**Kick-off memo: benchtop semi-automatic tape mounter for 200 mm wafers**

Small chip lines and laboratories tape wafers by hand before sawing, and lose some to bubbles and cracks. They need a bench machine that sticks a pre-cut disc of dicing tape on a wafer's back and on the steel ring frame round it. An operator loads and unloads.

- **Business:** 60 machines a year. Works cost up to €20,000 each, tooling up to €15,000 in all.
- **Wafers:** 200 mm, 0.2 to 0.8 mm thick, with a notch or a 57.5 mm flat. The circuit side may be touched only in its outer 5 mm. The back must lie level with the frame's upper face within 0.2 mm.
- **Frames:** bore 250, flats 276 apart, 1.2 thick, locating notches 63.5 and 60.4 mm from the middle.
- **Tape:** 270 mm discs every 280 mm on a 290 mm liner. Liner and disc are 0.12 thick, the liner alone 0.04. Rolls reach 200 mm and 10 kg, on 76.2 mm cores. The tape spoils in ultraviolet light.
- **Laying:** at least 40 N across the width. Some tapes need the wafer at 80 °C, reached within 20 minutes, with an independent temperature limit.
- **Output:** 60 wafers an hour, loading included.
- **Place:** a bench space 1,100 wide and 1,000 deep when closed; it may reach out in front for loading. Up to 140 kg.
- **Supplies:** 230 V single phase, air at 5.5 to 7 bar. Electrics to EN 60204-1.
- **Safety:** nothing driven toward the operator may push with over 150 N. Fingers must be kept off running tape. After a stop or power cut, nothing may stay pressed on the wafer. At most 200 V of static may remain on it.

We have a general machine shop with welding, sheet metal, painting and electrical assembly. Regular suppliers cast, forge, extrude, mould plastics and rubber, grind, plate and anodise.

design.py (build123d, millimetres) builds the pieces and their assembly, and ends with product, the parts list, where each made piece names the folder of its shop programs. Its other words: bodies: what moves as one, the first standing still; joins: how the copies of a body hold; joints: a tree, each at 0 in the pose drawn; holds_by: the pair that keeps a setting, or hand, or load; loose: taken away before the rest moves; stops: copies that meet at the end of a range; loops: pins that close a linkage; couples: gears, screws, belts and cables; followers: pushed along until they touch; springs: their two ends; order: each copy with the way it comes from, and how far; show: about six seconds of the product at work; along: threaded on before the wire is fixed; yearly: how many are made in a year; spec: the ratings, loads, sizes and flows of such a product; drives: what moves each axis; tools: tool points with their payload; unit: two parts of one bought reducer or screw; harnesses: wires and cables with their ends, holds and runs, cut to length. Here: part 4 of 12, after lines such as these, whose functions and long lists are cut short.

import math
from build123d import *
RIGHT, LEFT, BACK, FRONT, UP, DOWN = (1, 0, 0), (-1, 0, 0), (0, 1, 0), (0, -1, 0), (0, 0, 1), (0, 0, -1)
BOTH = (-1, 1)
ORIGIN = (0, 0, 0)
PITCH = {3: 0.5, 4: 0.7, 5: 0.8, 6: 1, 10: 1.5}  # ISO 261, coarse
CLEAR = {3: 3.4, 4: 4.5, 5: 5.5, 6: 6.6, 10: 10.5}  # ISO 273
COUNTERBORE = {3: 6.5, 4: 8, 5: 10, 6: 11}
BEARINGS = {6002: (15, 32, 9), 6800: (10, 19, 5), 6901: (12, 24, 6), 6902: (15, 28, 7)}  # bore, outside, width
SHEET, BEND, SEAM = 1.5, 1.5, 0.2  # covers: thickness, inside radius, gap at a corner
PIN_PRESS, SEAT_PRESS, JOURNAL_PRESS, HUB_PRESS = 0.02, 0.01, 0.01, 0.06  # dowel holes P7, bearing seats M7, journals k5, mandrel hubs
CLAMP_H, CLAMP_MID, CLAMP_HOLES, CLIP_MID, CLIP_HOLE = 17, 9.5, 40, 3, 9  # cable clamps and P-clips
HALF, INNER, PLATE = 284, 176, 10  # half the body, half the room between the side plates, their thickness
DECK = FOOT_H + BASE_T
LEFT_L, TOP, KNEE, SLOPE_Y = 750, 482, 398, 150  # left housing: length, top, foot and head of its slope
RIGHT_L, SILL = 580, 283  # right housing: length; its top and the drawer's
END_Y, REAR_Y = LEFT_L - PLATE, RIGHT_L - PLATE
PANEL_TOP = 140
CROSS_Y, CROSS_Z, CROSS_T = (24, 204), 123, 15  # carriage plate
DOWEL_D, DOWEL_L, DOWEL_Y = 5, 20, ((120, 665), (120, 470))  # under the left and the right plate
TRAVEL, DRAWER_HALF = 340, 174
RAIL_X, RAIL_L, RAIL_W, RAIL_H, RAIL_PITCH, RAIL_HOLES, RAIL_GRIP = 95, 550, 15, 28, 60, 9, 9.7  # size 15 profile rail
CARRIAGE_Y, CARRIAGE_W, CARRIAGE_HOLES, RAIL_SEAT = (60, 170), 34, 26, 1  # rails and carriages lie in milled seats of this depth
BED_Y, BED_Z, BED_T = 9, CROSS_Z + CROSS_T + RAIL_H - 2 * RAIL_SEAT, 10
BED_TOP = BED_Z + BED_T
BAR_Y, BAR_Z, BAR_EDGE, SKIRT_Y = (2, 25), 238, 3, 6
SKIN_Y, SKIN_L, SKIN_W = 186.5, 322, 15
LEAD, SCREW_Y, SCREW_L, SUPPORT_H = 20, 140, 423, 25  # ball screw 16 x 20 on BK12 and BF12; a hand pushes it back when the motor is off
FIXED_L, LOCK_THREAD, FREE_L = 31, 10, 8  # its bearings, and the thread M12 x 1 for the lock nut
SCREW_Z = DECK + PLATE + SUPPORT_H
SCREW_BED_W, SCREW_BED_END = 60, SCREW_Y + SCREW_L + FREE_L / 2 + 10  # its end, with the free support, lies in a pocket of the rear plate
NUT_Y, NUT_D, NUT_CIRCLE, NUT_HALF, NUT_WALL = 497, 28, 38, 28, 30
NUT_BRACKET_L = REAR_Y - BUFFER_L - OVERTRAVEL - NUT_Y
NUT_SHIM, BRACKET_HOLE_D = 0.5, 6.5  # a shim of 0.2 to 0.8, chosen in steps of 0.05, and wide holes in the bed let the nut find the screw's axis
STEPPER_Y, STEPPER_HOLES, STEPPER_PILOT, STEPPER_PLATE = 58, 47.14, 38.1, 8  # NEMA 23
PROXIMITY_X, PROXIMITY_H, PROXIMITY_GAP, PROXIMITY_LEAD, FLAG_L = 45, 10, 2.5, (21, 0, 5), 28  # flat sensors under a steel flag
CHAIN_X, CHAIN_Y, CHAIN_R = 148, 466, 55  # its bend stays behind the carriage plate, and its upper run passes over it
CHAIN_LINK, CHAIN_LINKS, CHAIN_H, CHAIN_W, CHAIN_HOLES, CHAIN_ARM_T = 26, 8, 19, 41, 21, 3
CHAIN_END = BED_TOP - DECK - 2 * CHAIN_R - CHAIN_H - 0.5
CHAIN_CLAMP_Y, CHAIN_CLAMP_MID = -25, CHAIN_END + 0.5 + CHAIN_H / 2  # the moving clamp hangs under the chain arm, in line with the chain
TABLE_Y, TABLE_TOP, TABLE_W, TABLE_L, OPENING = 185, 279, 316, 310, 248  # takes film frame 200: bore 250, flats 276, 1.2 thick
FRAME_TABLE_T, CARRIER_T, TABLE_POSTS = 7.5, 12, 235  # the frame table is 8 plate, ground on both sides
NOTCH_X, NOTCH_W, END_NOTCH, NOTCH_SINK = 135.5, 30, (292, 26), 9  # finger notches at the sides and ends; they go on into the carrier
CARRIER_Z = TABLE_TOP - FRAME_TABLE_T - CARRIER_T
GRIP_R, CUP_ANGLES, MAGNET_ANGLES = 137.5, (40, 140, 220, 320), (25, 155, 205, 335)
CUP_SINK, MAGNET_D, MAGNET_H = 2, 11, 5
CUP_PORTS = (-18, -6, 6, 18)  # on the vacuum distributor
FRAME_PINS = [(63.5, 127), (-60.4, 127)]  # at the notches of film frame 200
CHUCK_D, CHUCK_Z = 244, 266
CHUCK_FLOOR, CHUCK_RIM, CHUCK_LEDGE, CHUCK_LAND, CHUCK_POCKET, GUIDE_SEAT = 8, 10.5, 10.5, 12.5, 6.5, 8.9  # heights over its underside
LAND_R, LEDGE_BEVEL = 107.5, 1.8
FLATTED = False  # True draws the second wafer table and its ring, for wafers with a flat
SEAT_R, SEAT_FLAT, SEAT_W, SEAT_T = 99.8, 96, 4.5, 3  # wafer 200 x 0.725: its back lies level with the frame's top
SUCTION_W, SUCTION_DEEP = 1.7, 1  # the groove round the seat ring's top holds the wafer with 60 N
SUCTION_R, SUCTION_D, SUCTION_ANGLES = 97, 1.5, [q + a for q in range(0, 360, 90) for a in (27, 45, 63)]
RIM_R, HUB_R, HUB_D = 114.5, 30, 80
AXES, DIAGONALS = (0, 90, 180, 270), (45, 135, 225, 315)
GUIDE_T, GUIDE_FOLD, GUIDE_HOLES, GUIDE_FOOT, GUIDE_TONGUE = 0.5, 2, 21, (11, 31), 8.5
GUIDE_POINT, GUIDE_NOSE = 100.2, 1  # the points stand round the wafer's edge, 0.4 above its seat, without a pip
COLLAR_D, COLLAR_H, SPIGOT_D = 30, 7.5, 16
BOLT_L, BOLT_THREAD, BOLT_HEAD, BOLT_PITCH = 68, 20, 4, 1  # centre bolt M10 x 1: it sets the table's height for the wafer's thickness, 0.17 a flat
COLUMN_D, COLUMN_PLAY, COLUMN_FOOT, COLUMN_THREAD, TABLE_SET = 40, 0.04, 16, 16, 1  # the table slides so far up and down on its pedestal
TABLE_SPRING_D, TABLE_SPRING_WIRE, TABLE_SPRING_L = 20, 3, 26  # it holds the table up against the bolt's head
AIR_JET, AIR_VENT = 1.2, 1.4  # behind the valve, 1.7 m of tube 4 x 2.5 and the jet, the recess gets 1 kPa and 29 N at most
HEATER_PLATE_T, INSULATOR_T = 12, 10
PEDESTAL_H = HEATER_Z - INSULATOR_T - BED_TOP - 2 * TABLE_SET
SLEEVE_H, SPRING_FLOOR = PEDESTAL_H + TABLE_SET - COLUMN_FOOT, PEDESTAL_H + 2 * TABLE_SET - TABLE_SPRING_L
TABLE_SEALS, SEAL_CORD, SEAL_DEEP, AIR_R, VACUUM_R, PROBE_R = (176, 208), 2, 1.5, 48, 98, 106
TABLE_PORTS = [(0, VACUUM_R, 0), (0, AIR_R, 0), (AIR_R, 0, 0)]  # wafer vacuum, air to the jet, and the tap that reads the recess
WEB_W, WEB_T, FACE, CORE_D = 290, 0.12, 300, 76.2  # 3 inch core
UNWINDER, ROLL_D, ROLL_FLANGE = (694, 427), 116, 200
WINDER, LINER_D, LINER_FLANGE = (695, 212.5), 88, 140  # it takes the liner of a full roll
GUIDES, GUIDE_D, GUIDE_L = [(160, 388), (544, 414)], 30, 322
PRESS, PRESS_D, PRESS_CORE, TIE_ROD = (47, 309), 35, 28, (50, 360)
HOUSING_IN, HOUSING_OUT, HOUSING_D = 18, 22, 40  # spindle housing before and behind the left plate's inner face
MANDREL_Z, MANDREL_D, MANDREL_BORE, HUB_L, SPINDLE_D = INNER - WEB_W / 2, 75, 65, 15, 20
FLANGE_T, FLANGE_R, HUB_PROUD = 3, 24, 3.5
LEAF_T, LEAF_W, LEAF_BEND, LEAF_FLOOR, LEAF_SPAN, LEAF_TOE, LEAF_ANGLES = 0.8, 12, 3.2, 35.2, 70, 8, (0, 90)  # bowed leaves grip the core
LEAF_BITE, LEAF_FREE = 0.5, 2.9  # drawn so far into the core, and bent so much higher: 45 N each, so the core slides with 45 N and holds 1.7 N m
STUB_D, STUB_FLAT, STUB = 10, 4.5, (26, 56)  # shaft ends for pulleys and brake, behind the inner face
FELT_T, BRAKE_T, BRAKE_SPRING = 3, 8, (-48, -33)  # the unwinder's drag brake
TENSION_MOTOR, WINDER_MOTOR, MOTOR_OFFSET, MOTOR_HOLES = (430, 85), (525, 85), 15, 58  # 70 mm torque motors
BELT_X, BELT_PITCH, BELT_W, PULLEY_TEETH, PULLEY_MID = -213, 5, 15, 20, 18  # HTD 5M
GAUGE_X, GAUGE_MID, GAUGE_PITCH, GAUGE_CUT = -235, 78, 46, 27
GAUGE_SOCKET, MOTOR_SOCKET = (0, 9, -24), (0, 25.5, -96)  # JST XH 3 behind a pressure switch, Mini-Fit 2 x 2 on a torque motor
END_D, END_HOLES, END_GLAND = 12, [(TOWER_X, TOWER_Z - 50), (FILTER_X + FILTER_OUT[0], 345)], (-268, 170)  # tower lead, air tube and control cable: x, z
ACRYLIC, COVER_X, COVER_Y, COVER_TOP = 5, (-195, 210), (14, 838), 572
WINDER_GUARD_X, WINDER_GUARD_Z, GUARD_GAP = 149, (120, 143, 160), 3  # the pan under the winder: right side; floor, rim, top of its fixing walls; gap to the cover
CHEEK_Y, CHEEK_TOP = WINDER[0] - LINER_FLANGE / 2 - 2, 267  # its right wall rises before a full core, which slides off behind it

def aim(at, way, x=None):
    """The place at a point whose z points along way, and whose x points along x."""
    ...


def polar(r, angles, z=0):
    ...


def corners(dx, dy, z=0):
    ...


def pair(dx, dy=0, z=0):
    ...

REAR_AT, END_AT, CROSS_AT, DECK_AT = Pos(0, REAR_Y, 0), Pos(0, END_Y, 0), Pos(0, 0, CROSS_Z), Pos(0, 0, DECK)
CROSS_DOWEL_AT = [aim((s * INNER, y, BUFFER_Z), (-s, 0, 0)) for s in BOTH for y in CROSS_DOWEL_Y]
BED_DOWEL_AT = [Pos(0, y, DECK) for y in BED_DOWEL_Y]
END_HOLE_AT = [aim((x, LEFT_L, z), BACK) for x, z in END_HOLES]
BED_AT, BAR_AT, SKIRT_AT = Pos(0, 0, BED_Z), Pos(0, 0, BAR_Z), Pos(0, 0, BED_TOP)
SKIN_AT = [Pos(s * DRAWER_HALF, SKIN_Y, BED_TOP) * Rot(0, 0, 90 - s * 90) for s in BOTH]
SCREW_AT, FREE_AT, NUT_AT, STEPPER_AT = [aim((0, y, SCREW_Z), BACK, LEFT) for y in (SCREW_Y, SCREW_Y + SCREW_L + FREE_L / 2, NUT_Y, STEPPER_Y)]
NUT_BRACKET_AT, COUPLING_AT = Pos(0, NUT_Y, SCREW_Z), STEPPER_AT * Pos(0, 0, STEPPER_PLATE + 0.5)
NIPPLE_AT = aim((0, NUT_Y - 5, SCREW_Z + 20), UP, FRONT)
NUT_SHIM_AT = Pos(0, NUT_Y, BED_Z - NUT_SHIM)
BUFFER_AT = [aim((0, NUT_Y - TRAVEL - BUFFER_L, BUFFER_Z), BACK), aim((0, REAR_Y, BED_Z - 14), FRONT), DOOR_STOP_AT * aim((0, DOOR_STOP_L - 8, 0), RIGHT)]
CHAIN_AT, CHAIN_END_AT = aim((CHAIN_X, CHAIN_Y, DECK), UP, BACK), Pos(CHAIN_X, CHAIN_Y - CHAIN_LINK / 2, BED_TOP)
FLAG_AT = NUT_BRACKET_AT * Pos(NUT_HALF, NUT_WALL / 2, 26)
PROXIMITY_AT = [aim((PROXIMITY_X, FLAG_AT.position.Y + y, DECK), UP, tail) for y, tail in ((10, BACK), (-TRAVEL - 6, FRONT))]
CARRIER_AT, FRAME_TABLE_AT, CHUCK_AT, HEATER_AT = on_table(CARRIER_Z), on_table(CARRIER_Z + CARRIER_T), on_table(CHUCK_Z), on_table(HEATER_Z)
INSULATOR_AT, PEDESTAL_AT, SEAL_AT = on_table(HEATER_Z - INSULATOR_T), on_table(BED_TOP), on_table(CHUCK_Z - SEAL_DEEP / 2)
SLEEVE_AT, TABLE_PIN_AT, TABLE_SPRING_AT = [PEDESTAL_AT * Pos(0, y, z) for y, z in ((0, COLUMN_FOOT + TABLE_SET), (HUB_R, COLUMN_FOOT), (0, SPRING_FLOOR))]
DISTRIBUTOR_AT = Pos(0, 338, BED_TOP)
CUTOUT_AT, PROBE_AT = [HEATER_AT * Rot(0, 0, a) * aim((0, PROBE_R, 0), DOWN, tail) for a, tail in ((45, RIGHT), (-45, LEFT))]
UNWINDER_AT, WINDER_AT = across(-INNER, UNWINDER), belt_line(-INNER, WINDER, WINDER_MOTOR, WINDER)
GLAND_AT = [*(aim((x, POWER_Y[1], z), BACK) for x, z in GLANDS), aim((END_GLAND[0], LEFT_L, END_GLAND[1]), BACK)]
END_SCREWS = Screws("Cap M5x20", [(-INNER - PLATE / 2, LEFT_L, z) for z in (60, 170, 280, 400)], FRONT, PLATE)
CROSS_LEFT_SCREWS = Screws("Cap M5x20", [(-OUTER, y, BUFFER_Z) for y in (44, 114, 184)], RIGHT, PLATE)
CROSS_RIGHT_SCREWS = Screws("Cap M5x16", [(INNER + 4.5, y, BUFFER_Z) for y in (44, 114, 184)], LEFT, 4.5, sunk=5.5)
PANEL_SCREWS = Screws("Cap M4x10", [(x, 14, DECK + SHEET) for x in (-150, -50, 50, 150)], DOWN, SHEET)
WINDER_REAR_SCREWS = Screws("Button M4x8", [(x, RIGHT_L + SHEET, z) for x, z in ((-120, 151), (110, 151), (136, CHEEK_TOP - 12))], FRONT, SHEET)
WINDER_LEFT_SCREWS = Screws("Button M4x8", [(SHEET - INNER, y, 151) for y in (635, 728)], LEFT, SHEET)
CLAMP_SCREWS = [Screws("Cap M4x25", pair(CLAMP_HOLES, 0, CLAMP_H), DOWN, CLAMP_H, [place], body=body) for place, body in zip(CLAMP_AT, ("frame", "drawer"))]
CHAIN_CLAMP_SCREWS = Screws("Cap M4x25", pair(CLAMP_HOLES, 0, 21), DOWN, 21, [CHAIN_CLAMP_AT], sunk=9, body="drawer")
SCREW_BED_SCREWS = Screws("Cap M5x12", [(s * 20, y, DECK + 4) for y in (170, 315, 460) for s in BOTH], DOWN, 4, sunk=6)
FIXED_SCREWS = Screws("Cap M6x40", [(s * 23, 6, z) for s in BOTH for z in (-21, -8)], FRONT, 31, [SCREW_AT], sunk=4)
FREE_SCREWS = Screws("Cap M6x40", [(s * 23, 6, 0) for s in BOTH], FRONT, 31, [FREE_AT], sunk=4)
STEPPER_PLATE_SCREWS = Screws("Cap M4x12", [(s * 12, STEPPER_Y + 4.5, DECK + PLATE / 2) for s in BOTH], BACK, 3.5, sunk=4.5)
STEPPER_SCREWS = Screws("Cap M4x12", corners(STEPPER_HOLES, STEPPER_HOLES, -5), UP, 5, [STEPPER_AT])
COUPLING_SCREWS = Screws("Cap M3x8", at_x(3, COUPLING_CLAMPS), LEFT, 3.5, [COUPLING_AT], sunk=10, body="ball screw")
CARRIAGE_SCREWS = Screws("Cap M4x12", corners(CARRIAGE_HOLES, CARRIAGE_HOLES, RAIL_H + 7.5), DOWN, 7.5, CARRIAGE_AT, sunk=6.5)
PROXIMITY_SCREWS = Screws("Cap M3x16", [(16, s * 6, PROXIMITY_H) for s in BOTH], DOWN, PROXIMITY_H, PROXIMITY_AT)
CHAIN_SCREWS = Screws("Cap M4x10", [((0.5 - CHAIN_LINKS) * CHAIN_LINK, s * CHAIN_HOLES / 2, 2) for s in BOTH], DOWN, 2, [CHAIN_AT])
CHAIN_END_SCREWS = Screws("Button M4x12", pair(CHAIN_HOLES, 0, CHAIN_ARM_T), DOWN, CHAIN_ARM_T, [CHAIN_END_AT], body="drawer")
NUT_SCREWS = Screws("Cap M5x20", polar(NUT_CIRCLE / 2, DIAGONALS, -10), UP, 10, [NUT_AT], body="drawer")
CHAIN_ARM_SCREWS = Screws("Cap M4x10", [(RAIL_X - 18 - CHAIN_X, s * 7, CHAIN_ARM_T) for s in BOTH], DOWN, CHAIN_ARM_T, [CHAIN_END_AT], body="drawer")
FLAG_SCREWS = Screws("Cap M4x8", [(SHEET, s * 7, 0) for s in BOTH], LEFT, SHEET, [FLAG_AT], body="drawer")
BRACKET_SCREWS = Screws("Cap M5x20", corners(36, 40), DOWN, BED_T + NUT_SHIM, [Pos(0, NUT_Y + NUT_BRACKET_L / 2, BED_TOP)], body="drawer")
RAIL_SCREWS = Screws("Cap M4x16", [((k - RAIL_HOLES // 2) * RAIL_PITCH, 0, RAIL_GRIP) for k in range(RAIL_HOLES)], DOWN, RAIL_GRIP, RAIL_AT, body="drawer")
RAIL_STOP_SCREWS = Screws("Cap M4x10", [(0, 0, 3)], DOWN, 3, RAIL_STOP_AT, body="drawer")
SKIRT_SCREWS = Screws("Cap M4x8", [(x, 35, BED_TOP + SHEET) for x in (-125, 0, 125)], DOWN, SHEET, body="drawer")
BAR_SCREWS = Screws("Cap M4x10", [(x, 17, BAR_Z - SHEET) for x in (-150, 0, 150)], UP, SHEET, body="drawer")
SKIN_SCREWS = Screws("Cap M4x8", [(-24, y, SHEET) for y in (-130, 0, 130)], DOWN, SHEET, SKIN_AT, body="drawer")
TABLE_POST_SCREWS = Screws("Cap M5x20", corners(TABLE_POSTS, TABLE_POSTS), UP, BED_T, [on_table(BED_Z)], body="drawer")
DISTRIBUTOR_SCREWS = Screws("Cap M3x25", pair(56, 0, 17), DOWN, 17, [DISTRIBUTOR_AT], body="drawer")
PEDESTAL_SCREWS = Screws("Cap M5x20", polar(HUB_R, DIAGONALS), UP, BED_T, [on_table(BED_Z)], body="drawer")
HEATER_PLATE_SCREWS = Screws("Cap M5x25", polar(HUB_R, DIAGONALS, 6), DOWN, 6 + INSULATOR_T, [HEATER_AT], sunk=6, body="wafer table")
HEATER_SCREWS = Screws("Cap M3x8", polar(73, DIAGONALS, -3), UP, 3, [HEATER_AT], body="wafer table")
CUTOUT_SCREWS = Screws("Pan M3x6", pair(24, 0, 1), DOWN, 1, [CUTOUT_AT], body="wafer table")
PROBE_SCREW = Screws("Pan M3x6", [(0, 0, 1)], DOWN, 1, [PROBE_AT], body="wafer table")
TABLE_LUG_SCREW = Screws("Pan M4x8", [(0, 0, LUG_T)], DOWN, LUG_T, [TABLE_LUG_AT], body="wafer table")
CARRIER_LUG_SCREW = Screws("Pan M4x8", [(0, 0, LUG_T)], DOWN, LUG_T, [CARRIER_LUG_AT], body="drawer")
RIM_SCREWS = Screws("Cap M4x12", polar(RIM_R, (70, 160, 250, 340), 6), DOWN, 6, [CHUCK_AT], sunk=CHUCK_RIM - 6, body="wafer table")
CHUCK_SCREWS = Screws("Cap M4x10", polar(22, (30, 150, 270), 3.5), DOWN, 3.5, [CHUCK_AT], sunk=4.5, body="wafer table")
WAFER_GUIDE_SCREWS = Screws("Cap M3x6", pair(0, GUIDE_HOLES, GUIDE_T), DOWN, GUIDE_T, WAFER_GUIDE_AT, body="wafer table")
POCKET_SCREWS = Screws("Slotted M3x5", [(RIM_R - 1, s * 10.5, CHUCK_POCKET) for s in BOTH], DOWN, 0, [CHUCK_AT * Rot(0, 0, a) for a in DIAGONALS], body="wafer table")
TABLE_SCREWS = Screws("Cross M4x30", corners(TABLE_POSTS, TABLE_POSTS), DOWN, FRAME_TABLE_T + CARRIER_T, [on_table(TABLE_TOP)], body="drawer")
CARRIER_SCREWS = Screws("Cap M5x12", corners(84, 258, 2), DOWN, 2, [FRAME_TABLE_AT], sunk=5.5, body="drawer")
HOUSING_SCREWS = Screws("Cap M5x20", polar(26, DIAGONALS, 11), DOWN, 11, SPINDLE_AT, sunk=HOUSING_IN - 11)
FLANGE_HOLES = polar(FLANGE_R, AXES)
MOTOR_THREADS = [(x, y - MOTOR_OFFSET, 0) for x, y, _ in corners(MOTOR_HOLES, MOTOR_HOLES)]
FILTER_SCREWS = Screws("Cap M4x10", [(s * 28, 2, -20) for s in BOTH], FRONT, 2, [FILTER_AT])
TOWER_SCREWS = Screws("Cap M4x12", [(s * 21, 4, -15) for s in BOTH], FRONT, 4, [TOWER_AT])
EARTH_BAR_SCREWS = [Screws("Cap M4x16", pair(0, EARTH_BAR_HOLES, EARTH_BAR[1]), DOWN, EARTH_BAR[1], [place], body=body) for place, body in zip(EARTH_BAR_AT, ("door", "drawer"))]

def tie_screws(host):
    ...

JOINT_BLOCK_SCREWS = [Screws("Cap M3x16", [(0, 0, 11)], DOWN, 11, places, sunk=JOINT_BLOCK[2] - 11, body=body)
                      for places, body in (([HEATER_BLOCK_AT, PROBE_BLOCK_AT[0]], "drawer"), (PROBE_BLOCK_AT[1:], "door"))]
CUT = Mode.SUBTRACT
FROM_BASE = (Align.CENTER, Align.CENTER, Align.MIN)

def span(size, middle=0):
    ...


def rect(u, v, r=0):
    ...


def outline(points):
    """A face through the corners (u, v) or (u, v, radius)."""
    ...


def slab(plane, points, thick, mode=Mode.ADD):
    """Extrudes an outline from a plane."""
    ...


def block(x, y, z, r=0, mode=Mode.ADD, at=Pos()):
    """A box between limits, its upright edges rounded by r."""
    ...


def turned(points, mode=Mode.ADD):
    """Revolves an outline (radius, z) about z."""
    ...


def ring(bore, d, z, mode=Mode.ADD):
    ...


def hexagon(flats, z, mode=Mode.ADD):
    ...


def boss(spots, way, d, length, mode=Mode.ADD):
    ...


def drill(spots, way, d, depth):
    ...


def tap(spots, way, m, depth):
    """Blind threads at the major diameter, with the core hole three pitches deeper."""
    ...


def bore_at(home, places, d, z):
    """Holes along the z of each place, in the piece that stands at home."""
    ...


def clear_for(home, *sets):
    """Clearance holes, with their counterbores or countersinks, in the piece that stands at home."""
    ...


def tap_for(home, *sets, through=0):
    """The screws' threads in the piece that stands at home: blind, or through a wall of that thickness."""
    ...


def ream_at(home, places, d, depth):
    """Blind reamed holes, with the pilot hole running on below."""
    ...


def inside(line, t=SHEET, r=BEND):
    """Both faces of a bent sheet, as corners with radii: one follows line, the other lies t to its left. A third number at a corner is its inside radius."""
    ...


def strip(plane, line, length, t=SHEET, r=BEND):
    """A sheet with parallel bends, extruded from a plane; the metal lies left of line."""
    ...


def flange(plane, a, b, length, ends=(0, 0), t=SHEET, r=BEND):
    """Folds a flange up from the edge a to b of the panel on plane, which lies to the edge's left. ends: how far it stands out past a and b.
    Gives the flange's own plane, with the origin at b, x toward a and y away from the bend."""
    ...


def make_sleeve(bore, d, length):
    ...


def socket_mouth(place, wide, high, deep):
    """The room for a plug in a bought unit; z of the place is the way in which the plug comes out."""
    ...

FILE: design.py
def make_winder_guard():
    """Closes the cover's tail from below. Behind the end plate it widens to the cover's left wall."""
    r, (low, rim, high) = BEND + SHEET, WINDER_GUARD_Z
    left, right, wide = r - INNER, WINDER_GUARD_X - r, COVER_X[0] + ACRYLIC + GUARD_GAP + r
    front, step, rear = RIGHT_L + r, LEFT_L + GUARD_GAP, COVER_Y[1] - ACRYLIC - GUARD_GAP - r
    floor, cheek = Plane.XY.offset(low), CHEEK_TOP - low - r
    with BuildPart() as guard:
        slab(floor, [(left, front), (right, front), (right, rear), (wide, rear), (wide, step), (left, step)], SHEET)
        for a, b, top in (((left, END_Y), (left, front), high), ((left, front), (right, front), high), ((right, rear), (wide, rear), rim), ((wide, rear), (wide, step), rim)):
            flange(floor, a, b, top - low - r)
        side = flange(floor, (right, front), (right, rear), rim - low - r)
        slab(side, rect((rear - CHEEK_Y, rear - front), (0, cheek)), SHEET)
        flange(side, (rear - front, cheek - 24), (rear - front, cheek), 18)  # the tab that ties the cheek to the rear plate
        clear_for(Pos(), WINDER_REAR_SCREWS, WINDER_LEFT_SCREWS)
    return guard.part


def make_end_plate():
    with BuildPart() as plate:
        block((-HALF, -INNER), (0, PLATE), (DECK, TOP))
        with BuildSketch(Plane.XZ):  # vents
            with Locations((GAUGE_X, 110)), GridLocations(0, 16, 1, 6):
                SlotOverall(56, 6.5)
        extrude(amount=-PLATE, mode=CUT)
        bore_at(END_AT, END_HOLE_AT, END_D, (-PLATE, 0))
        bore_at(END_AT, GLAND_AT[3:], 16, (-PLATE, 0))  # M16 x 1.5
        clear_for(END_AT, END_SCREWS)
        tap_for(END_AT, FILTER_SCREWS, TOWER_SCREWS, *tie_screws("End plate"), through=PLATE)
    return plate.part


def make_carriage_plate():
    notch, (y0, y1), gap = BUFFER_AT[0].position.Y, CROSS_Y, NUT_HALF + 6
    with BuildPart() as plate:
        slab(Plane.XY, [(-INNER, y0), (INNER, y0), (INNER, y1), (gap, y1), (gap, notch, 8), (-gap, notch, 8), (-gap, y1), (-INNER, y1)], CROSS_T)
        for x in (-RAIL_X, RAIL_X - 1):  # carriage seats: the right carriages lie against their outer shoulder
            block(span(CARRIAGE_W + 2, x), CROSS_Y, (CROSS_T - RAIL_SEAT, CROSS_T), mode=CUT)
        tap([(0, notch, CROSS_T / 2)], FRONT, 4, 10)
        ream_at(CROSS_AT, CROSS_DOWEL_AT, DOWEL_D + PIN_PRESS, DOWEL_L / 2 + 1)
        clear_for(CROSS_AT, CARRIAGE_SCREWS)
        tap_for(CROSS_AT, CROSS_LEFT_SCREWS, CROSS_RIGHT_SCREWS)
    return plate.part


def make_front_panel():
    half, high = INNER - 0.5, PANEL_TOP - DECK
    with BuildPart() as panel:
        strip(Plane.YZ.offset(-half), [(9, high), (0, high), (0, 0), (22, 0)], 2 * half)
        clear_for(DECK_AT, PANEL_SCREWS)
    return panel.part


# ---- Drawer drive
def rail_section(play):
    w, waist, h = RAIL_W / 2 + play, 5.5 + play, RAIL_W
    side = [(w, -play), (w, 0.45 * h), (waist, 0.58 * h), (waist, 0.68 * h), (w, 0.8 * h), (w, 0.95 * h + play), (w - 0.05 * h, h + play)]
    return side + [(-y, z) for y, z in side[::-1]]


def make_rail():
    with BuildPart() as rail:
        slab(Plane.YZ.offset(-RAIL_L / 2), rail_section(0), RAIL_L)
        with Locations((0, 0, RAIL_W)), GridLocations(RAIL_PITCH, 1, RAIL_HOLES, 1):
            CounterBoreHole(CLEAR[4] / 2, 3.75, RAIL_W - RAIL_GRIP)
    return rail.part


def make_carriage():
    long, gap = 61.4, 4.3
    with BuildPart() as carriage:
        block(span(39.4), span(CARRIAGE_W), (gap, RAIL_H))
        block(span(long), span(33), (gap, RAIL_H - 1.2))  # end caps with wipers
        boss([(long / 2, 0, RAIL_H - 6)], RIGHT, 4, 6)  # grease nipple
        boss([(long / 2 + 3, 0, RAIL_H - 6)], RIGHT, 5.5, 2)
        slab(Plane.YZ.offset(-long / 2), rail_section(0.15), long, CUT)
        drill(corners(CARRIAGE_HOLES, CARRIAGE_HOLES, RAIL_H), DOWN, 4, 5)
    return carriage.part


def make_screw_bed():
    with BuildPart() as bed:
        block(span(SCREW_BED_W), (STEPPER_Y + STEPPER_PLATE, SCREW_BED_END), (0, PLATE))
        for place, s in zip(BED_DOWEL_AT, BOTH):
            bore_at(DECK_AT, [place], DOWEL_D - s * PIN_PRESS, (0, PLATE))
        clear_for(DECK_AT, SCREW_BED_SCREWS)
        tap_for(DECK_AT, FIXED_SCREWS, FREE_SCREWS, through=PLATE)
        tap_for(DECK_AT, STEPPER_PLATE_SCREWS)
    return bed.part


def make_ball_screw():
    thread, end = -FIXED_L - LOCK_THREAD, SCREW_L + FREE_L
    with BuildPart() as screw:
        turned([(0, thread - 15), (5, thread - 15), (5, thread), (6, thread), (6, 0), (8, 0), (8, SCREW_L), (5, SCREW_L), (5, end + 3), (0, end + 3)])
        ring(9.6, 12, (end, end + 1.1), CUT)  # DIN 471 groove
    return screw.part


def make_lock_nut():
    with BuildPart() as nut:
        turned([(6, 0), (8.5, 0), (11, 2.5), (11, 8), (6, 8)])
        with PolarLocations(11, 3, 60):  # spanner slots
            Box(4, 3, 16, mode=CUT)
        for a in (0, 120, 240):  # locking screws
            bore_at(Pos(), [Rot(0, 0, a) * aim((10, 0, 5.2), RIGHT)], 4, (0, 2))
    return nut.part


def make_circlip():
    with BuildPart() as clip:
        boss([(0, 0.4, 0)], UP, 12.4, 1)
        block(span(8.4), (-7.8, -3), (0, 1), 1)
        ring(0, 9.6, (0, 1), CUT)
        block(span(2.4), (-8, 0), (0, 1), mode=CUT)
        drill([(s * 2.7, -6.2, 0) for s in BOTH], UP, 1.5, 1)
    return clip.part


def make_ball_nut():
    with BuildPart() as nut:
        ring(16, 48, (-10, 0))
        block(span(50), span(40), (-10, 0), mode=Mode.INTERSECT)
        ring(16, NUT_D, (0, 47))
        drill(polar(NUT_CIRCLE / 2, (0, 180, *DIAGONALS)), DOWN, CLEAR[5], 10)
        bore_at(NUT_AT, [NIPPLE_AT], 6, (-7.5, 0))
        bore_at(NUT_AT, [NIPPLE_AT], 3, (-14, 0))
    return nut.part


def support_block(z):
    block(span(60), (-SUPPORT_H, 10), z)
    block(span(34), (-SUPPORT_H, 18), z)


def make_fixed_support():
    with BuildPart() as housing:
        support_block((-27, -2))
        block(span(33), span(33), (1 - FIXED_L, -27))
        drill([ORIGIN], DOWN, 19.9, FIXED_L)
        clear_for(SCREW_AT, FIXED_SCREWS)
    return housing.part


def make_free_support():
    with BuildPart() as housing:
        support_block(span(20))
        ring(0, 26.06, span(20), CUT)
        clear_for(FREE_AT, FREE_SCREWS)
    return housing.part


def make_stepper():
    side = span(56.4)
    with BuildPart() as motor:
        block(side, side, (-41, 0), 4)
        block(side, span(36), (-56, -41), 4)  # encoder
        for x, y, _ in corners(56.4, 56.4):  # room for the screw heads
            block(span(19, x), span(19, y), (-56, -5), 4.5, CUT)
        boss([ORIGIN], UP, STEPPER_PILOT, 1.6)
        ring(0, 8.1, (-20, 2), CUT)
        drill(corners(STEPPER_HOLES, STEPPER_HOLES), DOWN, 5.1, 5)
    return motor.part


def make_stepper_shaft():
    with BuildPart() as shaft:
        ring(0, 8, (-19.8, 21))
        block(span(8), (3.5, 5), (6, 21), mode=CUT)
    return shaft.part


def make_coupling():
    with BuildPart() as coupling:
        turned([(4, 0), (12.5, 0), (12.5, 32), (5, 32), (5, 21), (7, 21), (7, 11), (4, 11)])
        for k in range(5):  # the bellows
            ring(16, 26, span(1.1, 11 + 2.5 * k), CUT)
        for z in (0, 24.3):  # slits of the clamp hubs
            block(span(1), (0, 13), (z, z + 7.7), mode=CUT)
        clear_for(COUPLING_AT, COUPLING_SCREWS)
        tap_for(COUPLING_AT, COUPLING_SCREWS, through=12)
    return coupling.part


def make_stepper_plate():
    with BuildPart() as plate:
        block(span(60), (DECK - SCREW_Z, 30), (0, STEPPER_PLATE), 2)
        drill([ORIGIN], UP, STEPPER_PILOT + 0.1, STEPPER_PLATE)
        clear_for(STEPPER_AT, STEPPER_PLATE_SCREWS)
        tap_for(STEPPER_AT, STEPPER_SCREWS, through=STEPPER_PLATE)
        tap_for(STEPPER_AT, *tie_screws("Stepper plate"))
    return plate.part


def make_nut_bracket():
    high, long, thick = BED_Z - NUT_SHIM - SCREW_Z, NUT_BRACKET_L, NUT_WALL
    with BuildPart() as bracket:
        slab(Plane.YZ.offset(-NUT_HALF), [(0, -22), (thick, -22), (thick, 68, 8), (long, 68), (long, high), (0, high)], 2 * NUT_HALF)
        drill([ORIGIN], BACK, NUT_D + 0.1, thick)
        tap_for(NUT_BRACKET_AT, NUT_SCREWS, BRACKET_SCREWS, FLAG_SCREWS)
    return bracket.part


def make_nut_shim():
    with BuildPart() as shim:
        block(span(2 * NUT_HALF), (0, NUT_BRACKET_L), (0, NUT_SHIM), 2)
        clear_for(NUT_SHIM_AT, BRACKET_SCREWS)
    return shim.part


def make_proximity_sensor():
    with BuildPart() as sensor:
        block((-9, PROXIMITY_LEAD[0]), span(18), (0, PROXIMITY_H), 1)
        clear_for(PROXIMITY_AT[0], PROXIMITY_SCREWS)
    return sensor.part


def make_drag_chain():
    mid = CHAIN_H / 2 + CHAIN_R
    with BuildPart() as chain:
        for high, wide, mode in ((CHAIN_H, CHAIN_W, Mode.ADD), (15, 30, CUT)):
            r = CHAIN_R + high / 2
            line = [(-CHAIN_LINKS * CHAIN_LINK, mid - r), (r, mid - r), (r, mid + r), (-CHAIN_LINK, mid + r)]
            near, far = inside(line, high, r - high)
            slab(Plane.XZ.offset(-wide / 2), near + far[::-1], wide, mode)
        with Locations(*[(-(k + 0.5) * CHAIN_LINK, 0, 2) for k in range(CHAIN_LINKS)]):  # windows between the cross bars
            Box(14, 30, 2 * mid, align=FROM_BASE, mode=CUT)
        clear_for(CHAIN_AT, CHAIN_SCREWS)
    return chain.part


def make_chain_end():
    """The chain's moving end bracket, whose cheeks take the last link."""
    with BuildPart() as bracket:
        block(span(CHAIN_W + 5), span(CHAIN_LINK), (-CHAIN_END - CHAIN_H, 0), 1)
        block(span(CHAIN_W + 1), span(CHAIN_LINK), (-CHAIN_END - CHAIN_H, -CHAIN_END), mode=CUT)
        drill(pair(CHAIN_HOLES), DOWN, 4, CHAIN_END)
    return bracket.part


def make_chain_arm():
    root, half, front, rear = RAIL_X - 27 - CHAIN_X, CLAMP_HOLES / 2 + 6, CHAIN_CLAMP_Y - 7, CHAIN_LINK / 2
    with BuildPart() as arm:
        slab(Plane.XY, [(root, -rear, 3), (-half, -rear, 3), (-half, front, 3), (half, front, 3), (half, rear, 3), (root, rear, 3)], CHAIN_ARM_T)
        clear_for(CHAIN_END_AT, CHAIN_ARM_SCREWS, CHAIN_END_SCREWS)
        tap_for(CHAIN_END_AT, CHAIN_CLAMP_SCREWS, through=CHAIN_ARM_T)
    return arm.part


def make_sensor_flag():
    drop, wide = DECK + PROXIMITY_H + PROXIMITY_GAP - FLAG_AT.position.Z, NUT_WALL - 4
    with BuildPart() as flag:
        strip(Plane.XZ.offset(-wide / 2), [(0, 8), (0, drop), (FLAG_L, drop)], wide)
        clear_for(FLAG_AT, FLAG_SCREWS)
    return flag.part


# ---- Drawer
def make_drawer_bed():
    side = [(DRAWER_HALF, BED_Y, 2), (DRAWER_HALF, SKIN_Y + SKIN_L / 2, 2), (RAIL_X + 15, SKIN_Y + SKIN_L / 2, 12), (RAIL_X + 15, BED_Y + RAIL_L, 4)]
    with BuildPart() as bed:
        slab(Plane.XY, side + [(-x, y, r) for x, y, r in side[::-1]], BED_T)
        block(span(130), (392, 484), (0, BED_T), 15, CUT)  # the grease gun reaches the ball nut
        for x in (-RAIL_X, RAIL_X - 1):  # rail seats: the right rail lies against its outer shoulder
            block(span(RAIL_W + 2, x), (BED_Y, BED_Y + RAIL_L), (0, RAIL_SEAT), mode=CUT)
        bore_at(BED_AT, BRACKET_SCREWS.places, BRACKET_HOLE_D, (-BED_T, 0))
        clear_for(BED_AT, TABLE_POST_SCREWS, PEDESTAL_SCREWS)
        tap_for(BED_AT, RAIL_SCREWS, SKIRT_SCREWS, SKIN_SCREWS, DISTRIBUTOR_SCREWS, CHAIN_ARM_SCREWS, CLAMP_SCREWS[1], EARTH_BAR_SCREWS[1], JOINT_BLOCK_SCREWS[0],
                *tie_screws("Drawer bed"), through=BED_T)
        tap_for(BED_AT, RAIL_STOP_SCREWS)
    return bed.part


def make_rail_stop():
    with BuildPart() as stop:
        block(span(30), (-20, 4.5), (0, 3), 2)
        drill([ORIGIN], UP, CLEAR[4], 3)
    return stop.part


def make_drawer_front():
    r, deep = BEND + SHEET, BAR_Y[1] - SKIRT_Y
    face = Plane(origin=(0, SKIRT_Y, 0), x_dir=LEFT, z_dir=BACK)
    edge = [p[:2] for p in rect(span(2 * (DRAWER_HALF - r)), (r, BAR_Z - BED_TOP - r))]
    with BuildPart() as front:
        slab(face, edge, SHEET)
        flange(face, edge[0], edge[1], 34)
        flange(face, edge[2], edge[3], deep - r - 1)
        for a, b in ((edge[1], edge[2]), (edge[3], edge[0])):  # returns close the flanks, flush with the side skins
            flange(face, a, b, deep - r, (r - SEAM, r - SEAM))
        for s in BOTH:  # room for the side skins
            block(span(70, s * DRAWER_HALF), (BAR_Y[1], 50), (0, SHEET), 1, CUT)
        clear_for(SKIRT_AT, SKIRT_SCREWS, BAR_SCREWS)
    return front.part


def make_drawer_bar():
    high = SILL - BAR_Z
    with BuildPart() as bar:
        slab(Plane.YZ.offset(-DRAWER_HALF), [(BAR_Y[0], 0), (BAR_Y[1], 0), (BAR_Y[1], high, BAR_EDGE), (BAR_Y[0], high, BAR_EDGE)], 2 * DRAWER_HALF)
        tap_for(BAR_AT, BAR_SCREWS)
    return bar.part


def make_drawer_side():
    high = SILL - BED_TOP
    with BuildPart() as side:
        strip(Plane.XZ.offset(-SKIN_L / 2), [(-32, 0), (0, 0), (0, high), (-SKIN_W, high), (-SKIN_W, high - 7)], SKIN_L)
        clear_for(SKIN_AT[1], SKIN_SCREWS)
    return side.part


def make_post(d, length, low, high):
    """A round bar tapped at its lower end, and at its upper end unless high is 0."""
    with BuildPart() as post:
        ring(0, d, (0, length))
        chamfer(post.edges().filter_by(GeomType.CIRCLE), 0.5)
        tap([ORIGIN], UP, low, 12)
        if high:
            tap([(0, 0, length)], DOWN, high, 12)
    return post.part


def make_table_post():
    return make_post(20, CARRIER_Z - BED_TOP, 5, 4)


def make_table_carrier():
    cups = polar(GRIP_R, CUP_ANGLES, CARRIER_T)
    with BuildPart() as carrier:
        block(span(TABLE_W), span(TABLE_L), (0, CARRIER_T), 3)
        drill([ORIGIN], UP, OPENING, CARRIER_T)
        with BuildSketch(Plane.XY.offset(CARRIER_T)):  # room for a fingertip under the frame
            SlotOverall(*END_NOTCH, rotation=90)
            with Locations(*pair(TABLE_W)):
                RectangleRounded(TABLE_W - 2 * NOTCH_X, NOTCH_W, 5.5)
        extrude(amount=-NOTCH_SINK, mode=CUT)
        drill(cups, DOWN, 11, CUP_SINK)
        drill(cups, DOWN, 5, CARRIER_T)  # M5: cup above, elbow below
        clear_for(CARRIER_AT, TABLE_SCREWS)
        tap_for(CARRIER_AT, CARRIER_SCREWS, CARRIER_LUG_SCREW, through=CARRIER_T)
    return carrier.part

def make_frame_table():
    t, x, y, notch, finger = FRAME_TABLE_T, TABLE_W / 2, TABLE_L / 2, NOTCH_X, NOTCH_W / 2
    side = [(x, -y, 3), (x, -finger, 5), (notch, -finger, 5.5), (notch, finger, 5.5), (x, finger, 5), (x, y, 3)]
    with BuildPart() as table:
        slab(Plane.XY, side + [(-u, -v, r) for u, v, r in side], t)
        with BuildSketch() as opening:  # with a finger notch at front and rear
            Circle(OPENING / 2)
            SlotOverall(*END_NOTCH, rotation=90)
            fillet([v for v in opening.vertices() if abs(abs(v.X) - 13) < 0.1 and abs(v.Y) < OPENING / 2], 5)
        extrude(amount=t, mode=CUT)
        drill(polar(GRIP_R, CUP_ANGLES), UP, 13, t)
        drill(polar(GRIP_R, MAGNET_ANGLES, t), DOWN, MAGNET_D + 0.1, MAGNET_H + 0.1)
        drill([(*p, 0) for p in FRAME_PINS], UP, 3 - PIN_PRESS, t)
        drill([(s * u, v, 0) for s in BOTH for u, v in ((92.5, 105), (75.5, 127))], UP, 4, t)  # for the pins of the second frame pattern
        clear_for(FRAME_TABLE_AT, TABLE_SCREWS, CARRIER_SCREWS)
    return table.part


def make_cup_fitting():
    with BuildPart() as fitting:
        hexagon(8, (0, 3))
        turned([(0, -4.5), (2.5, -4.5), (2.5, 3), (2, 3), (2, 8), (0, 8)])
        ring(0, 2, (-4.5, 8), CUT)
    return fitting.part


def make_cup():
    with BuildPart() as cup:
        turned([(2, 3), (3.3, 3), (3.3, 5.4), (4.1, 7.7), (5, 9.6), (5, 10), (3.3, 8.6), (2, 8.6)])
    return cup.part


def make_distributor():
    with BuildPart() as distributor:
        block(span(66), span(14), (0, 17), 2)
        drill([(x, -7, 8) for x in CUP_PORTS], BACK, 4.2, 6)
        drill([(0, 7, 8)], FRONT, 4.2, 6)
        block((CUP_PORTS[0] - 2.5, CUP_PORTS[-1] + 2.5), span(3), span(5, 8), mode=CUT)  # gallery
        clear_for(DISTRIBUTOR_AT, DISTRIBUTOR_SCREWS)
    return distributor.part


def make_pedestal():
    r, column = HUB_D / 2, (COLUMN_D - COLUMN_PLAY) / 2
    with BuildPart() as pedestal:
        turned([(0, 0), (r, 0), (r, COLUMN_FOOT), (column, COLUMN_FOOT), (column, PEDESTAL_H - 1), (column - 1, PEDESTAL_H), (0, PEDESTAL_H)])
        drill([(0, 0, SPRING_FLOOR)], UP, TABLE_SPRING_D + 1, TABLE_SPRING_L)
        drill([(0, 0, SPRING_FLOOR)], DOWN, 10, COLUMN_THREAD)
        drill([(0, 0, SPRING_FLOOR)], DOWN, 10 - BOLT_PITCH, COLUMN_THREAD + 4)
        bore_at(PEDESTAL_AT, [TABLE_PIN_AT], 6 - PIN_PRESS, (-COLUMN_FOOT, 0))
        tap_for(PEDESTAL_AT, PEDESTAL_SCREWS, through=COLUMN_FOOT)
    return pedestal.part


def make_table_sleeve():
    with BuildPart() as sleeve:
        ring(COLUMN_D, HUB_D, (0, SLEEVE_H))
        lead_in(sleeve, 0.5)
        bore_at(SLEEVE_AT, [TABLE_PIN_AT], 6.1, (0, 12))  # the pin keeps the table from turning
        tap_for(SLEEVE_AT, HEATER_PLATE_SCREWS)
    return sleeve.part


def make_insulator():
    with BuildPart() as insulator:
        ring(CLEAR[10], HUB_D, (0, INSULATOR_T))
        clear_for(INSULATOR_AT, HEATER_PLATE_SCREWS)
    return insulator.part


def make_heater_plate():
    t, (suction, jet, gauge) = HEATER_PLATE_T, TABLE_PORTS
    with BuildPart() as plate:
        ring(SPIGOT_D, CHUCK_D, (0, t))
        ring(2 * VACUUM_R - 5, 2 * VACUUM_R + 5, (t - 2, t), CUT)  # vacuum to the rim
        ring(2 * HUB_R - 4, 2 * AIR_R + 8, (t - 1, t), CUT)  # air to the recess
        for bore in TABLE_SEALS:
            ring(bore, bore + 5.4, (t - SEAL_DEEP, t), CUT)
        drill(TABLE_PORTS, UP, 5, 6)
        drill([suction, gauge], UP, 5 - PITCH[5], t)
        drill([jet], UP, 5 - PITCH[5], 8.5)
        drill([jet], UP, AIR_JET, t)
        drill([(0, -AIR_R, 0)], UP, AIR_VENT, t)
        clear_for(HEATER_AT, HEATER_PLATE_SCREWS)
        tap_for(HEATER_AT, RIM_SCREWS, CHUCK_SCREWS, HEATER_SCREWS, CUTOUT_SCREWS, PROBE_SCREW, TABLE_LUG_SCREW)
    return plate.part


def make_ring_heater():
    with BuildPart() as heater:
        ring(116, 176, (-3, 0))
        block(span(16, 25), (62, 76), (-9, -3), 2)  # terminals
        clear_for(HEATER_AT, HEATER_SCREWS)
    return heater.part


def make_cutout():
    with BuildPart() as cutout:
        block(span(32), span(10), (0, 1), 4)
        turned([(0, 0), (8.5, 0), (8.5, 4.5), (7.5, 4.5), (7.5, 11), (0, 11)])
        for s in BOTH:
            block(span(6.3), span(0.8, 5 * s), (11, 20))
        clear_for(CUTOUT_AT, CUTOUT_SCREWS)
    return cutout.part


def make_thermocouple():
    with BuildPart() as probe:
        ring(CLEAR[3], 8, (0, 1))
        block((3.2, 16), span(4), (0, 4))
    return probe.part


def seat_outline(grown):
    """The wafer's rim: a circle, which on the second table has a flat at the front."""
    with BuildSketch(mode=Mode.PRIVATE) as seat:
        Circle(SEAT_R + grown)
        if FLATTED:
            with Locations((0, -SEAT_FLAT - grown)):
                Rectangle(2 * SEAT_R + 20, 20, align=(Align.CENTER, Align.MAX), mode=CUT)
    return seat.sketch


def make_wafer_table():
    r, hub = CHUCK_D / 2, COLLAR_D / 2
    with BuildPart() as table:
        turned([(hub, 0), (r, 0), (r, CHUCK_RIM), (LAND_R, CHUCK_RIM), (LAND_R, CHUCK_LAND), (hub + 2.5, CHUCK_LAND), (hub + 2.5, 5), (hub, 5)])
        extrude(Pos(0, 0, CHUCK_LEDGE) * seat_outline(0.5), amount=CHUCK_LAND, mode=CUT)
        extrude(Pos(0, 0, CHUCK_FLOOR) * seat_outline(-SEAT_W - LEDGE_BEVEL), amount=CHUCK_LAND, mode=CUT)
        ledge = table.faces().filter_by_position(Axis.Z, CHUCK_LEDGE - 0.01, CHUCK_LEDGE + 0.01).sort_by(SortBy.AREA)[0]
        chamfer(ledge.inner_wires()[0].edges(), LEDGE_BEVEL)
        for a in AXES:
            block((LAND_R + 1, r + 8), span(GUIDE_FOOT[1] + 1), (GUIDE_SEAT, CHUCK_LAND), 2.7, CUT, Rot(0, 0, a))  # seat for a guide
            block((LAND_R + 0.5, r + 8), span(34), (CHUCK_POCKET, CHUCK_LAND), 2.7, CUT, Rot(0, 0, a + 45))  # seat for a positioning pin
        drill(polar(LAND_R, AXES, GUIDE_SEAT), UP, GUIDE_TONGUE + 0.5, CHUCK_LAND)  # room for the guides' points to dip
        drill(polar(SUCTION_R, SUCTION_ANGLES), UP, SUCTION_D, CHUCK_LAND)
        drill(polar(HUB_R + 1, AXES) + polar(111.5, DIAGONALS), UP, 2, CHUCK_LAND)
        drill(polar(HUB_R, DIAGONALS), UP, COUNTERBORE[5], CHUCK_LAND)
        clear_for(CHUCK_AT, RIM_SCREWS, CHUCK_SCREWS)
        tap_for(CHUCK_AT, WAFER_GUIDE_SCREWS, POCKET_SCREWS, through=GUIDE_SEAT)
    return table.part


def suction_groove():
    outer_edge, inner_edge = [seat_outline(SUCTION_R - SEAT_R - s * SUCTION_W / 2).face().outer_wire() for s in BOTH]
    return Pos(0, 0, SEAT_T - SUCTION_DEEP) * Face(outer_edge, [inner_edge])


def make_seat_ring():
    with BuildPart() as seat:
        extrude(seat_outline(0), amount=SEAT_T)
        extrude(seat_outline(-SEAT_W), amount=SEAT_T, mode=CUT)
        extrude(suction_groove(), amount=SUCTION_DEEP, dir=UP, mode=CUT)
        drill(polar(SUCTION_R, SUCTION_ANGLES), UP, SUCTION_D, SEAT_T)
    return seat.part


def make_wafer_guide():
    """A foot with a tongue folded back over it, whose point centres the wafer and dips under the roller."""
    half, tail, high, point = GUIDE_TONGUE / 2, CHUCK_D / 2 - RIM_R + 1.4, 2 * (GUIDE_FOLD + GUIDE_T), GUIDE_POINT - RIM_R
    with BuildPart() as guide:
        strip(Plane.XZ.offset(-half), [(0, 0), (tail, 0), (tail, high), (0, high)], GUIDE_TONGUE, GUIDE_T, GUIDE_FOLD)
        block(span(GUIDE_FOOT[0]), span(GUIDE_FOOT[1]), (0, GUIDE_T), 2)
        slab(Plane.XY.offset(high - GUIDE_T), [(0, -half), (0, half), (-6, half), (point, GUIDE_NOSE, GUIDE_NOSE), (point, -GUIDE_NOSE, GUIDE_NOSE), (-6, -half)], GUIDE_T)
        with BuildSketch():
            with Locations(*pair(0, GUIDE_HOLES)):
                SlotOverall(7.5, CLEAR[3])
            with Locations((-1.5, 0)):
                SlotOverall(5.5, 3)
        extrude(amount=high, mode=CUT)
    return guide.part


def make_centre_collar():
    bore, r, spigot = CLEAR[10] / 2, COLLAR_D / 2 - 0.03, SPIGOT_D / 2 - 0.02
    with BuildPart() as collar:
        turned([(bore, -8), (spigot - 0.5, -8), (spigot, -7.5), (spigot, 0), (r, 0), (r, COLLAR_H - 0.8), (r - 0.8, COLLAR_H), (bore, COLLAR_H)])
    return collar.part


def make_centre_bolt():
    with BuildPart() as bolt:
        hexagon(19, (0, BOLT_HEAD))
        ring(0, 21, (0, BOLT_HEAD), Mode.INTERSECT)
        turned([(0, -BOLT_L), (4, -BOLT_L), (5, 1 - BOLT_L), (5, 0), (0, 0)])
    return bolt.part


# ---- Spindles. Their z runs toward the right from the left plate's inner face.
def lead_in(builder, size):
    """Chamfers the round edges of both ends."""
    ends = builder.edges().filter_by(GeomType.CIRCLE).group_by(Axis.Z)
    chamfer(ends[0] + ends[-1], size)


def journal_d(number):
    return BEARINGS[number][0] + JOURNAL_PRESS


def make_spindle_housing():
    _, d, wide = BEARINGS[6002]
    with BuildPart() as housing:
        ring(d - 4, 65, (0, HOUSING_IN))
        ring(d - 4, HOUSING_D - 0.04, (-HOUSING_OUT, 0))
        drill([(0, 0, HOUSING_IN)], DOWN, d - SEAT_PRESS, wide)
        drill([(0, 0, -HOUSING_OUT)], UP, d - SEAT_PRESS, wide)
        lead_in(housing, 0.4)
        clear_for(UNWINDER_AT, HOUSING_SCREWS)
    return housing.part


def drive_stub():
    """The shaft's left end, with a flat for the set screw."""
    r = STUB_D / 2 - 0.01
    turned([(0, -STUB[1]), (r - 0.5, -STUB[1]), (r, 0.5 - STUB[1]), (r, -STUB[0]), (0, -STUB[0])])
    block((STUB_FLAT, STUB_D), span(STUB_D), (-STUB[1], -STUB[0] - 0.5), mode=CUT)


def make_spindle():
    journal, r, end = journal_d(6002) / 2, (SPINDLE_D + HUB_PRESS) / 2, MANDREL_Z + WEB_W
    with BuildPart() as spindle:
        turned([(0, -STUB[0]), (journal - 0.5, -STUB[0]), (journal, 0.5 - STUB[0]), (journal, HOUSING_IN), (r, HOUSING_IN), (r, end - 1), (r - 0.5, end), (0, end)])
        ring(0, SPINDLE_D + 2, (MANDREL_Z + HUB_L, end - HUB_L))  # shoulders for the hubs
        ring(12, SPINDLE_D, (-HOUSING_OUT - 1.35, -HOUSING_OUT), CUT)  # DIN 6799 groove
        drive_stub()
    return spindle.part


def make_e_clip():
    with BuildPart() as clip:
        ring(12, 23, (0, 1.3))
        slab(Plane.XY, [(0, -5.2), (4, -5.2), (12, -7), (12, 7), (4, 5.2), (0, 5.2)], 1.3, CUT)
    return clip.part


def make_mandrel():
    r, long = MANDREL_D / 2, WEB_W - HUB_PROUD
    with BuildPart() as mandrel:
        turned([(MANDREL_BORE / 2, 0), (r, 0), (r, long - 3), (r - 1.5, long), (MANDREL_BORE / 2, long)])
        drill([ORIGIN, (0, 0, WEB_W - HUB_L)], UP, MANDREL_BORE + 1, HUB_L)
        for a in LEAF_ANGLES:  # the grooves' walls drive the leaves
            slab(Plane.YZ.rotated((0, 0, a)).offset(LEAF_FLOOR), rect(span(LEAF_W + 0.5), ((WEB_W - LEAF_SPAN) / 2 - 2 * LEAF_TOE, WEB_W + 5), 5.5), 3, CUT)
    return mandrel.part


def make_grip_leaf():
    """Its tab is screwed to the outer hub; its toe slides in the groove."""
    crest, (toe, heel) = math.sqrt(CORE_D ** 2 - LEAF_W ** 2) / 2 + LEAF_BITE - LEAF_T, span(LEAF_SPAN, WEB_W / 2)
    line = [(FLANGE_R - 6, WEB_W), (LEAF_FLOOR, WEB_W), (LEAF_FLOOR, heel), (crest, WEB_W / 2), (LEAF_FLOOR, toe), (LEAF_FLOOR, toe - LEAF_TOE)]
    with BuildPart() as leaf:
        strip(Plane.XZ.offset(-LEAF_W / 2), line, LEAF_W, LEAF_T, LEAF_BEND)
        drill([(FLANGE_R, 0, WEB_W)], UP, CLEAR[4], LEAF_T)
    return leaf.part


def make_mandrel_hub():
    with BuildPart() as hub:
        ring(SPINDLE_D, MANDREL_BORE + 1 + HUB_PRESS, (0, HUB_L))
        chamfer(hub.edges().filter_by(GeomType.CIRCLE).group_by(SortBy.RADIUS)[-1], 1.1)
        chamfer(hub.edges().filter_by(GeomType.CIRCLE).group_by(SortBy.RADIUS)[0], 0.4)
        drill(FLANGE_HOLES, UP, 4, HUB_L)
    return hub.part


def make_flange(d):
    with BuildPart() as disc:
        ring(SPINDLE_D + 1, d, (0, FLANGE_T))
        drill(FLANGE_HOLES, UP, CLEAR[4], FLANGE_T)
    return disc.part


def make_roll_flange():
    return make_flange(ROLL_FLANGE)


def make_liner_flange():
    return make_flange(LINER_FLANGE)


def make_brake_disc():
    with BuildPart() as disc:
        ring(0, HOUSING_D, (0, BRAKE_T))
        drill([(0, 0, BRAKE_T)], DOWN, 25, FELT_T + 1.5)  # passes over clip and shoulder until the felt is worn away
        with BuildSketch():  # slides on the spindle's flat
            Circle(STUB_D / 2 + 0.05)
            with Locations((STUB_FLAT + 0.05, 0)):
                Rectangle(STUB_D, STUB_D, align=(Align.MIN, Align.CENTER), mode=CUT)
        extrude(amount=BRAKE_T, mode=CUT)
    return disc.part


def make_collar(bore, d):
    """A ring with a set screw along x."""
    with BuildPart() as collar:
        ring(bore, d, span(8))
        chamfer(collar.edges().filter_by(GeomType.CIRCLE), 0.4)
        drill([ORIGIN], RIGHT, 4, d)
    return collar.part


def make_brake_felt():
    return make_sleeve(26, HOUSING_D, FELT_T)


def make_brake_collar():
    return make_collar(STUB_D, 22)


def make_web_collar():
    return make_collar(GUIDE_D + 0.05, 42)


# ---- Torque motors and belts
def make_torque_motor():
    with BuildPart() as motor:
        block(span(70), span(70, -MOTOR_OFFSET), (-49, 0), 5)
        boss([(0, -MOTOR_OFFSET, 0)], DOWN, 69, 117)
        boss([ORIGIN], UP, 30, 3)
        ring(0, STUB_D + 0.1, (-20, 3), CUT)
        drill(MOTOR_THREADS, DOWN, 5, 12)
        block(span(16), (17, MOTOR_SOCKET[1] + 7), (MOTOR_SOCKET[2] - 18, MOTOR_SOCKET[2]))
        socket_mouth(Pos(MOTOR_SOCKET), 9.6, 9.6, 9)  # Mini-Fit 2 x 2
    return motor.part


def make_motor_shaft():
    with BuildPart() as shaft:
        ring(0, STUB_D, (-19.8, 37))
        block((STUB_FLAT, STUB_D), span(STUB_D), (12, 37), mode=CUT)
    return shaft.part


def make_pulley():
    tip = PULLEY_TEETH * BELT_PITCH / (2 * math.pi) - 0.572
    with BuildPart() as pulley:
        with BuildSketch(Plane.XY.offset(9.5)):
            Circle(tip)
            with PolarLocations(tip, PULLEY_TEETH, 180 / PULLEY_TEETH):
                SlotOverall(4.32, 3.2, mode=CUT)
        extrude(amount=BELT_W + 2)
        ring(0, 23, (0, 8))
        for z in (8, 26.5):
            ring(0, 36, (z, z + 1.5))
        drill([ORIGIN], UP, STUB_D, 28)
        drill([(0, 0, 4)], RIGHT, 4, 12)
    return pulley.part


def make_belt(motor, wheel):
    run, r = math.dist(motor, wheel), PULLEY_TEETH * BELT_PITCH / (2 * math.pi)
    half = run + math.pi * r
    tooth = [(-1.55, -0.572), (-0.9, -2.3), (0.9, -2.3), (1.55, -0.572)]  # along the belt, out from the pitch line

    def point(s, out):
        turn = max(s - run, 0) / r
        return min(s, run) + (r + out) * math.sin(turn), (r + out) * math.cos(turn)

    upper = [point((k + 0.5) * BELT_PITCH + s, out) for k in range(round(half / BELT_PITCH)) for s, out in tooth]
    with BuildPart() as belt:
        with BuildSketch(Plane.XY.offset(-BELT_W / 2)):
            with Locations((run / 2, 0)):
                SlotCenterToCenter(run, 2 * (r + 1.17))
            add(outline((upper + [(run - x, -y) for x, y in upper])[::-1]), mode=CUT)
        extrude(amount=BELT_W)
    return belt.part


# ---- Rollers. Their z runs toward the right from their left end.
def make_roller_tube(d, length, bearing, covered=False):
    _, seat, wide = BEARINGS[bearing]
    with BuildPart() as tube:
        ring(seat - 2, d, (0, length))
        drill([ORIGIN, (0, 0, length - wide)], UP, seat - SEAT_PRESS, wide)
        lead_in(tube, 0.3)
        if covered:  # square ends, on which the rubber's mould shuts
            ring(d - 1, d, (0, length))
    return tube.part


def make_guide_roller():
    return make_roller_tube(GUIDE_D, GUIDE_L, 6901)


def make_press_core():
    return make_roller_tube(PRESS_CORE, FACE, 6901, covered=True)
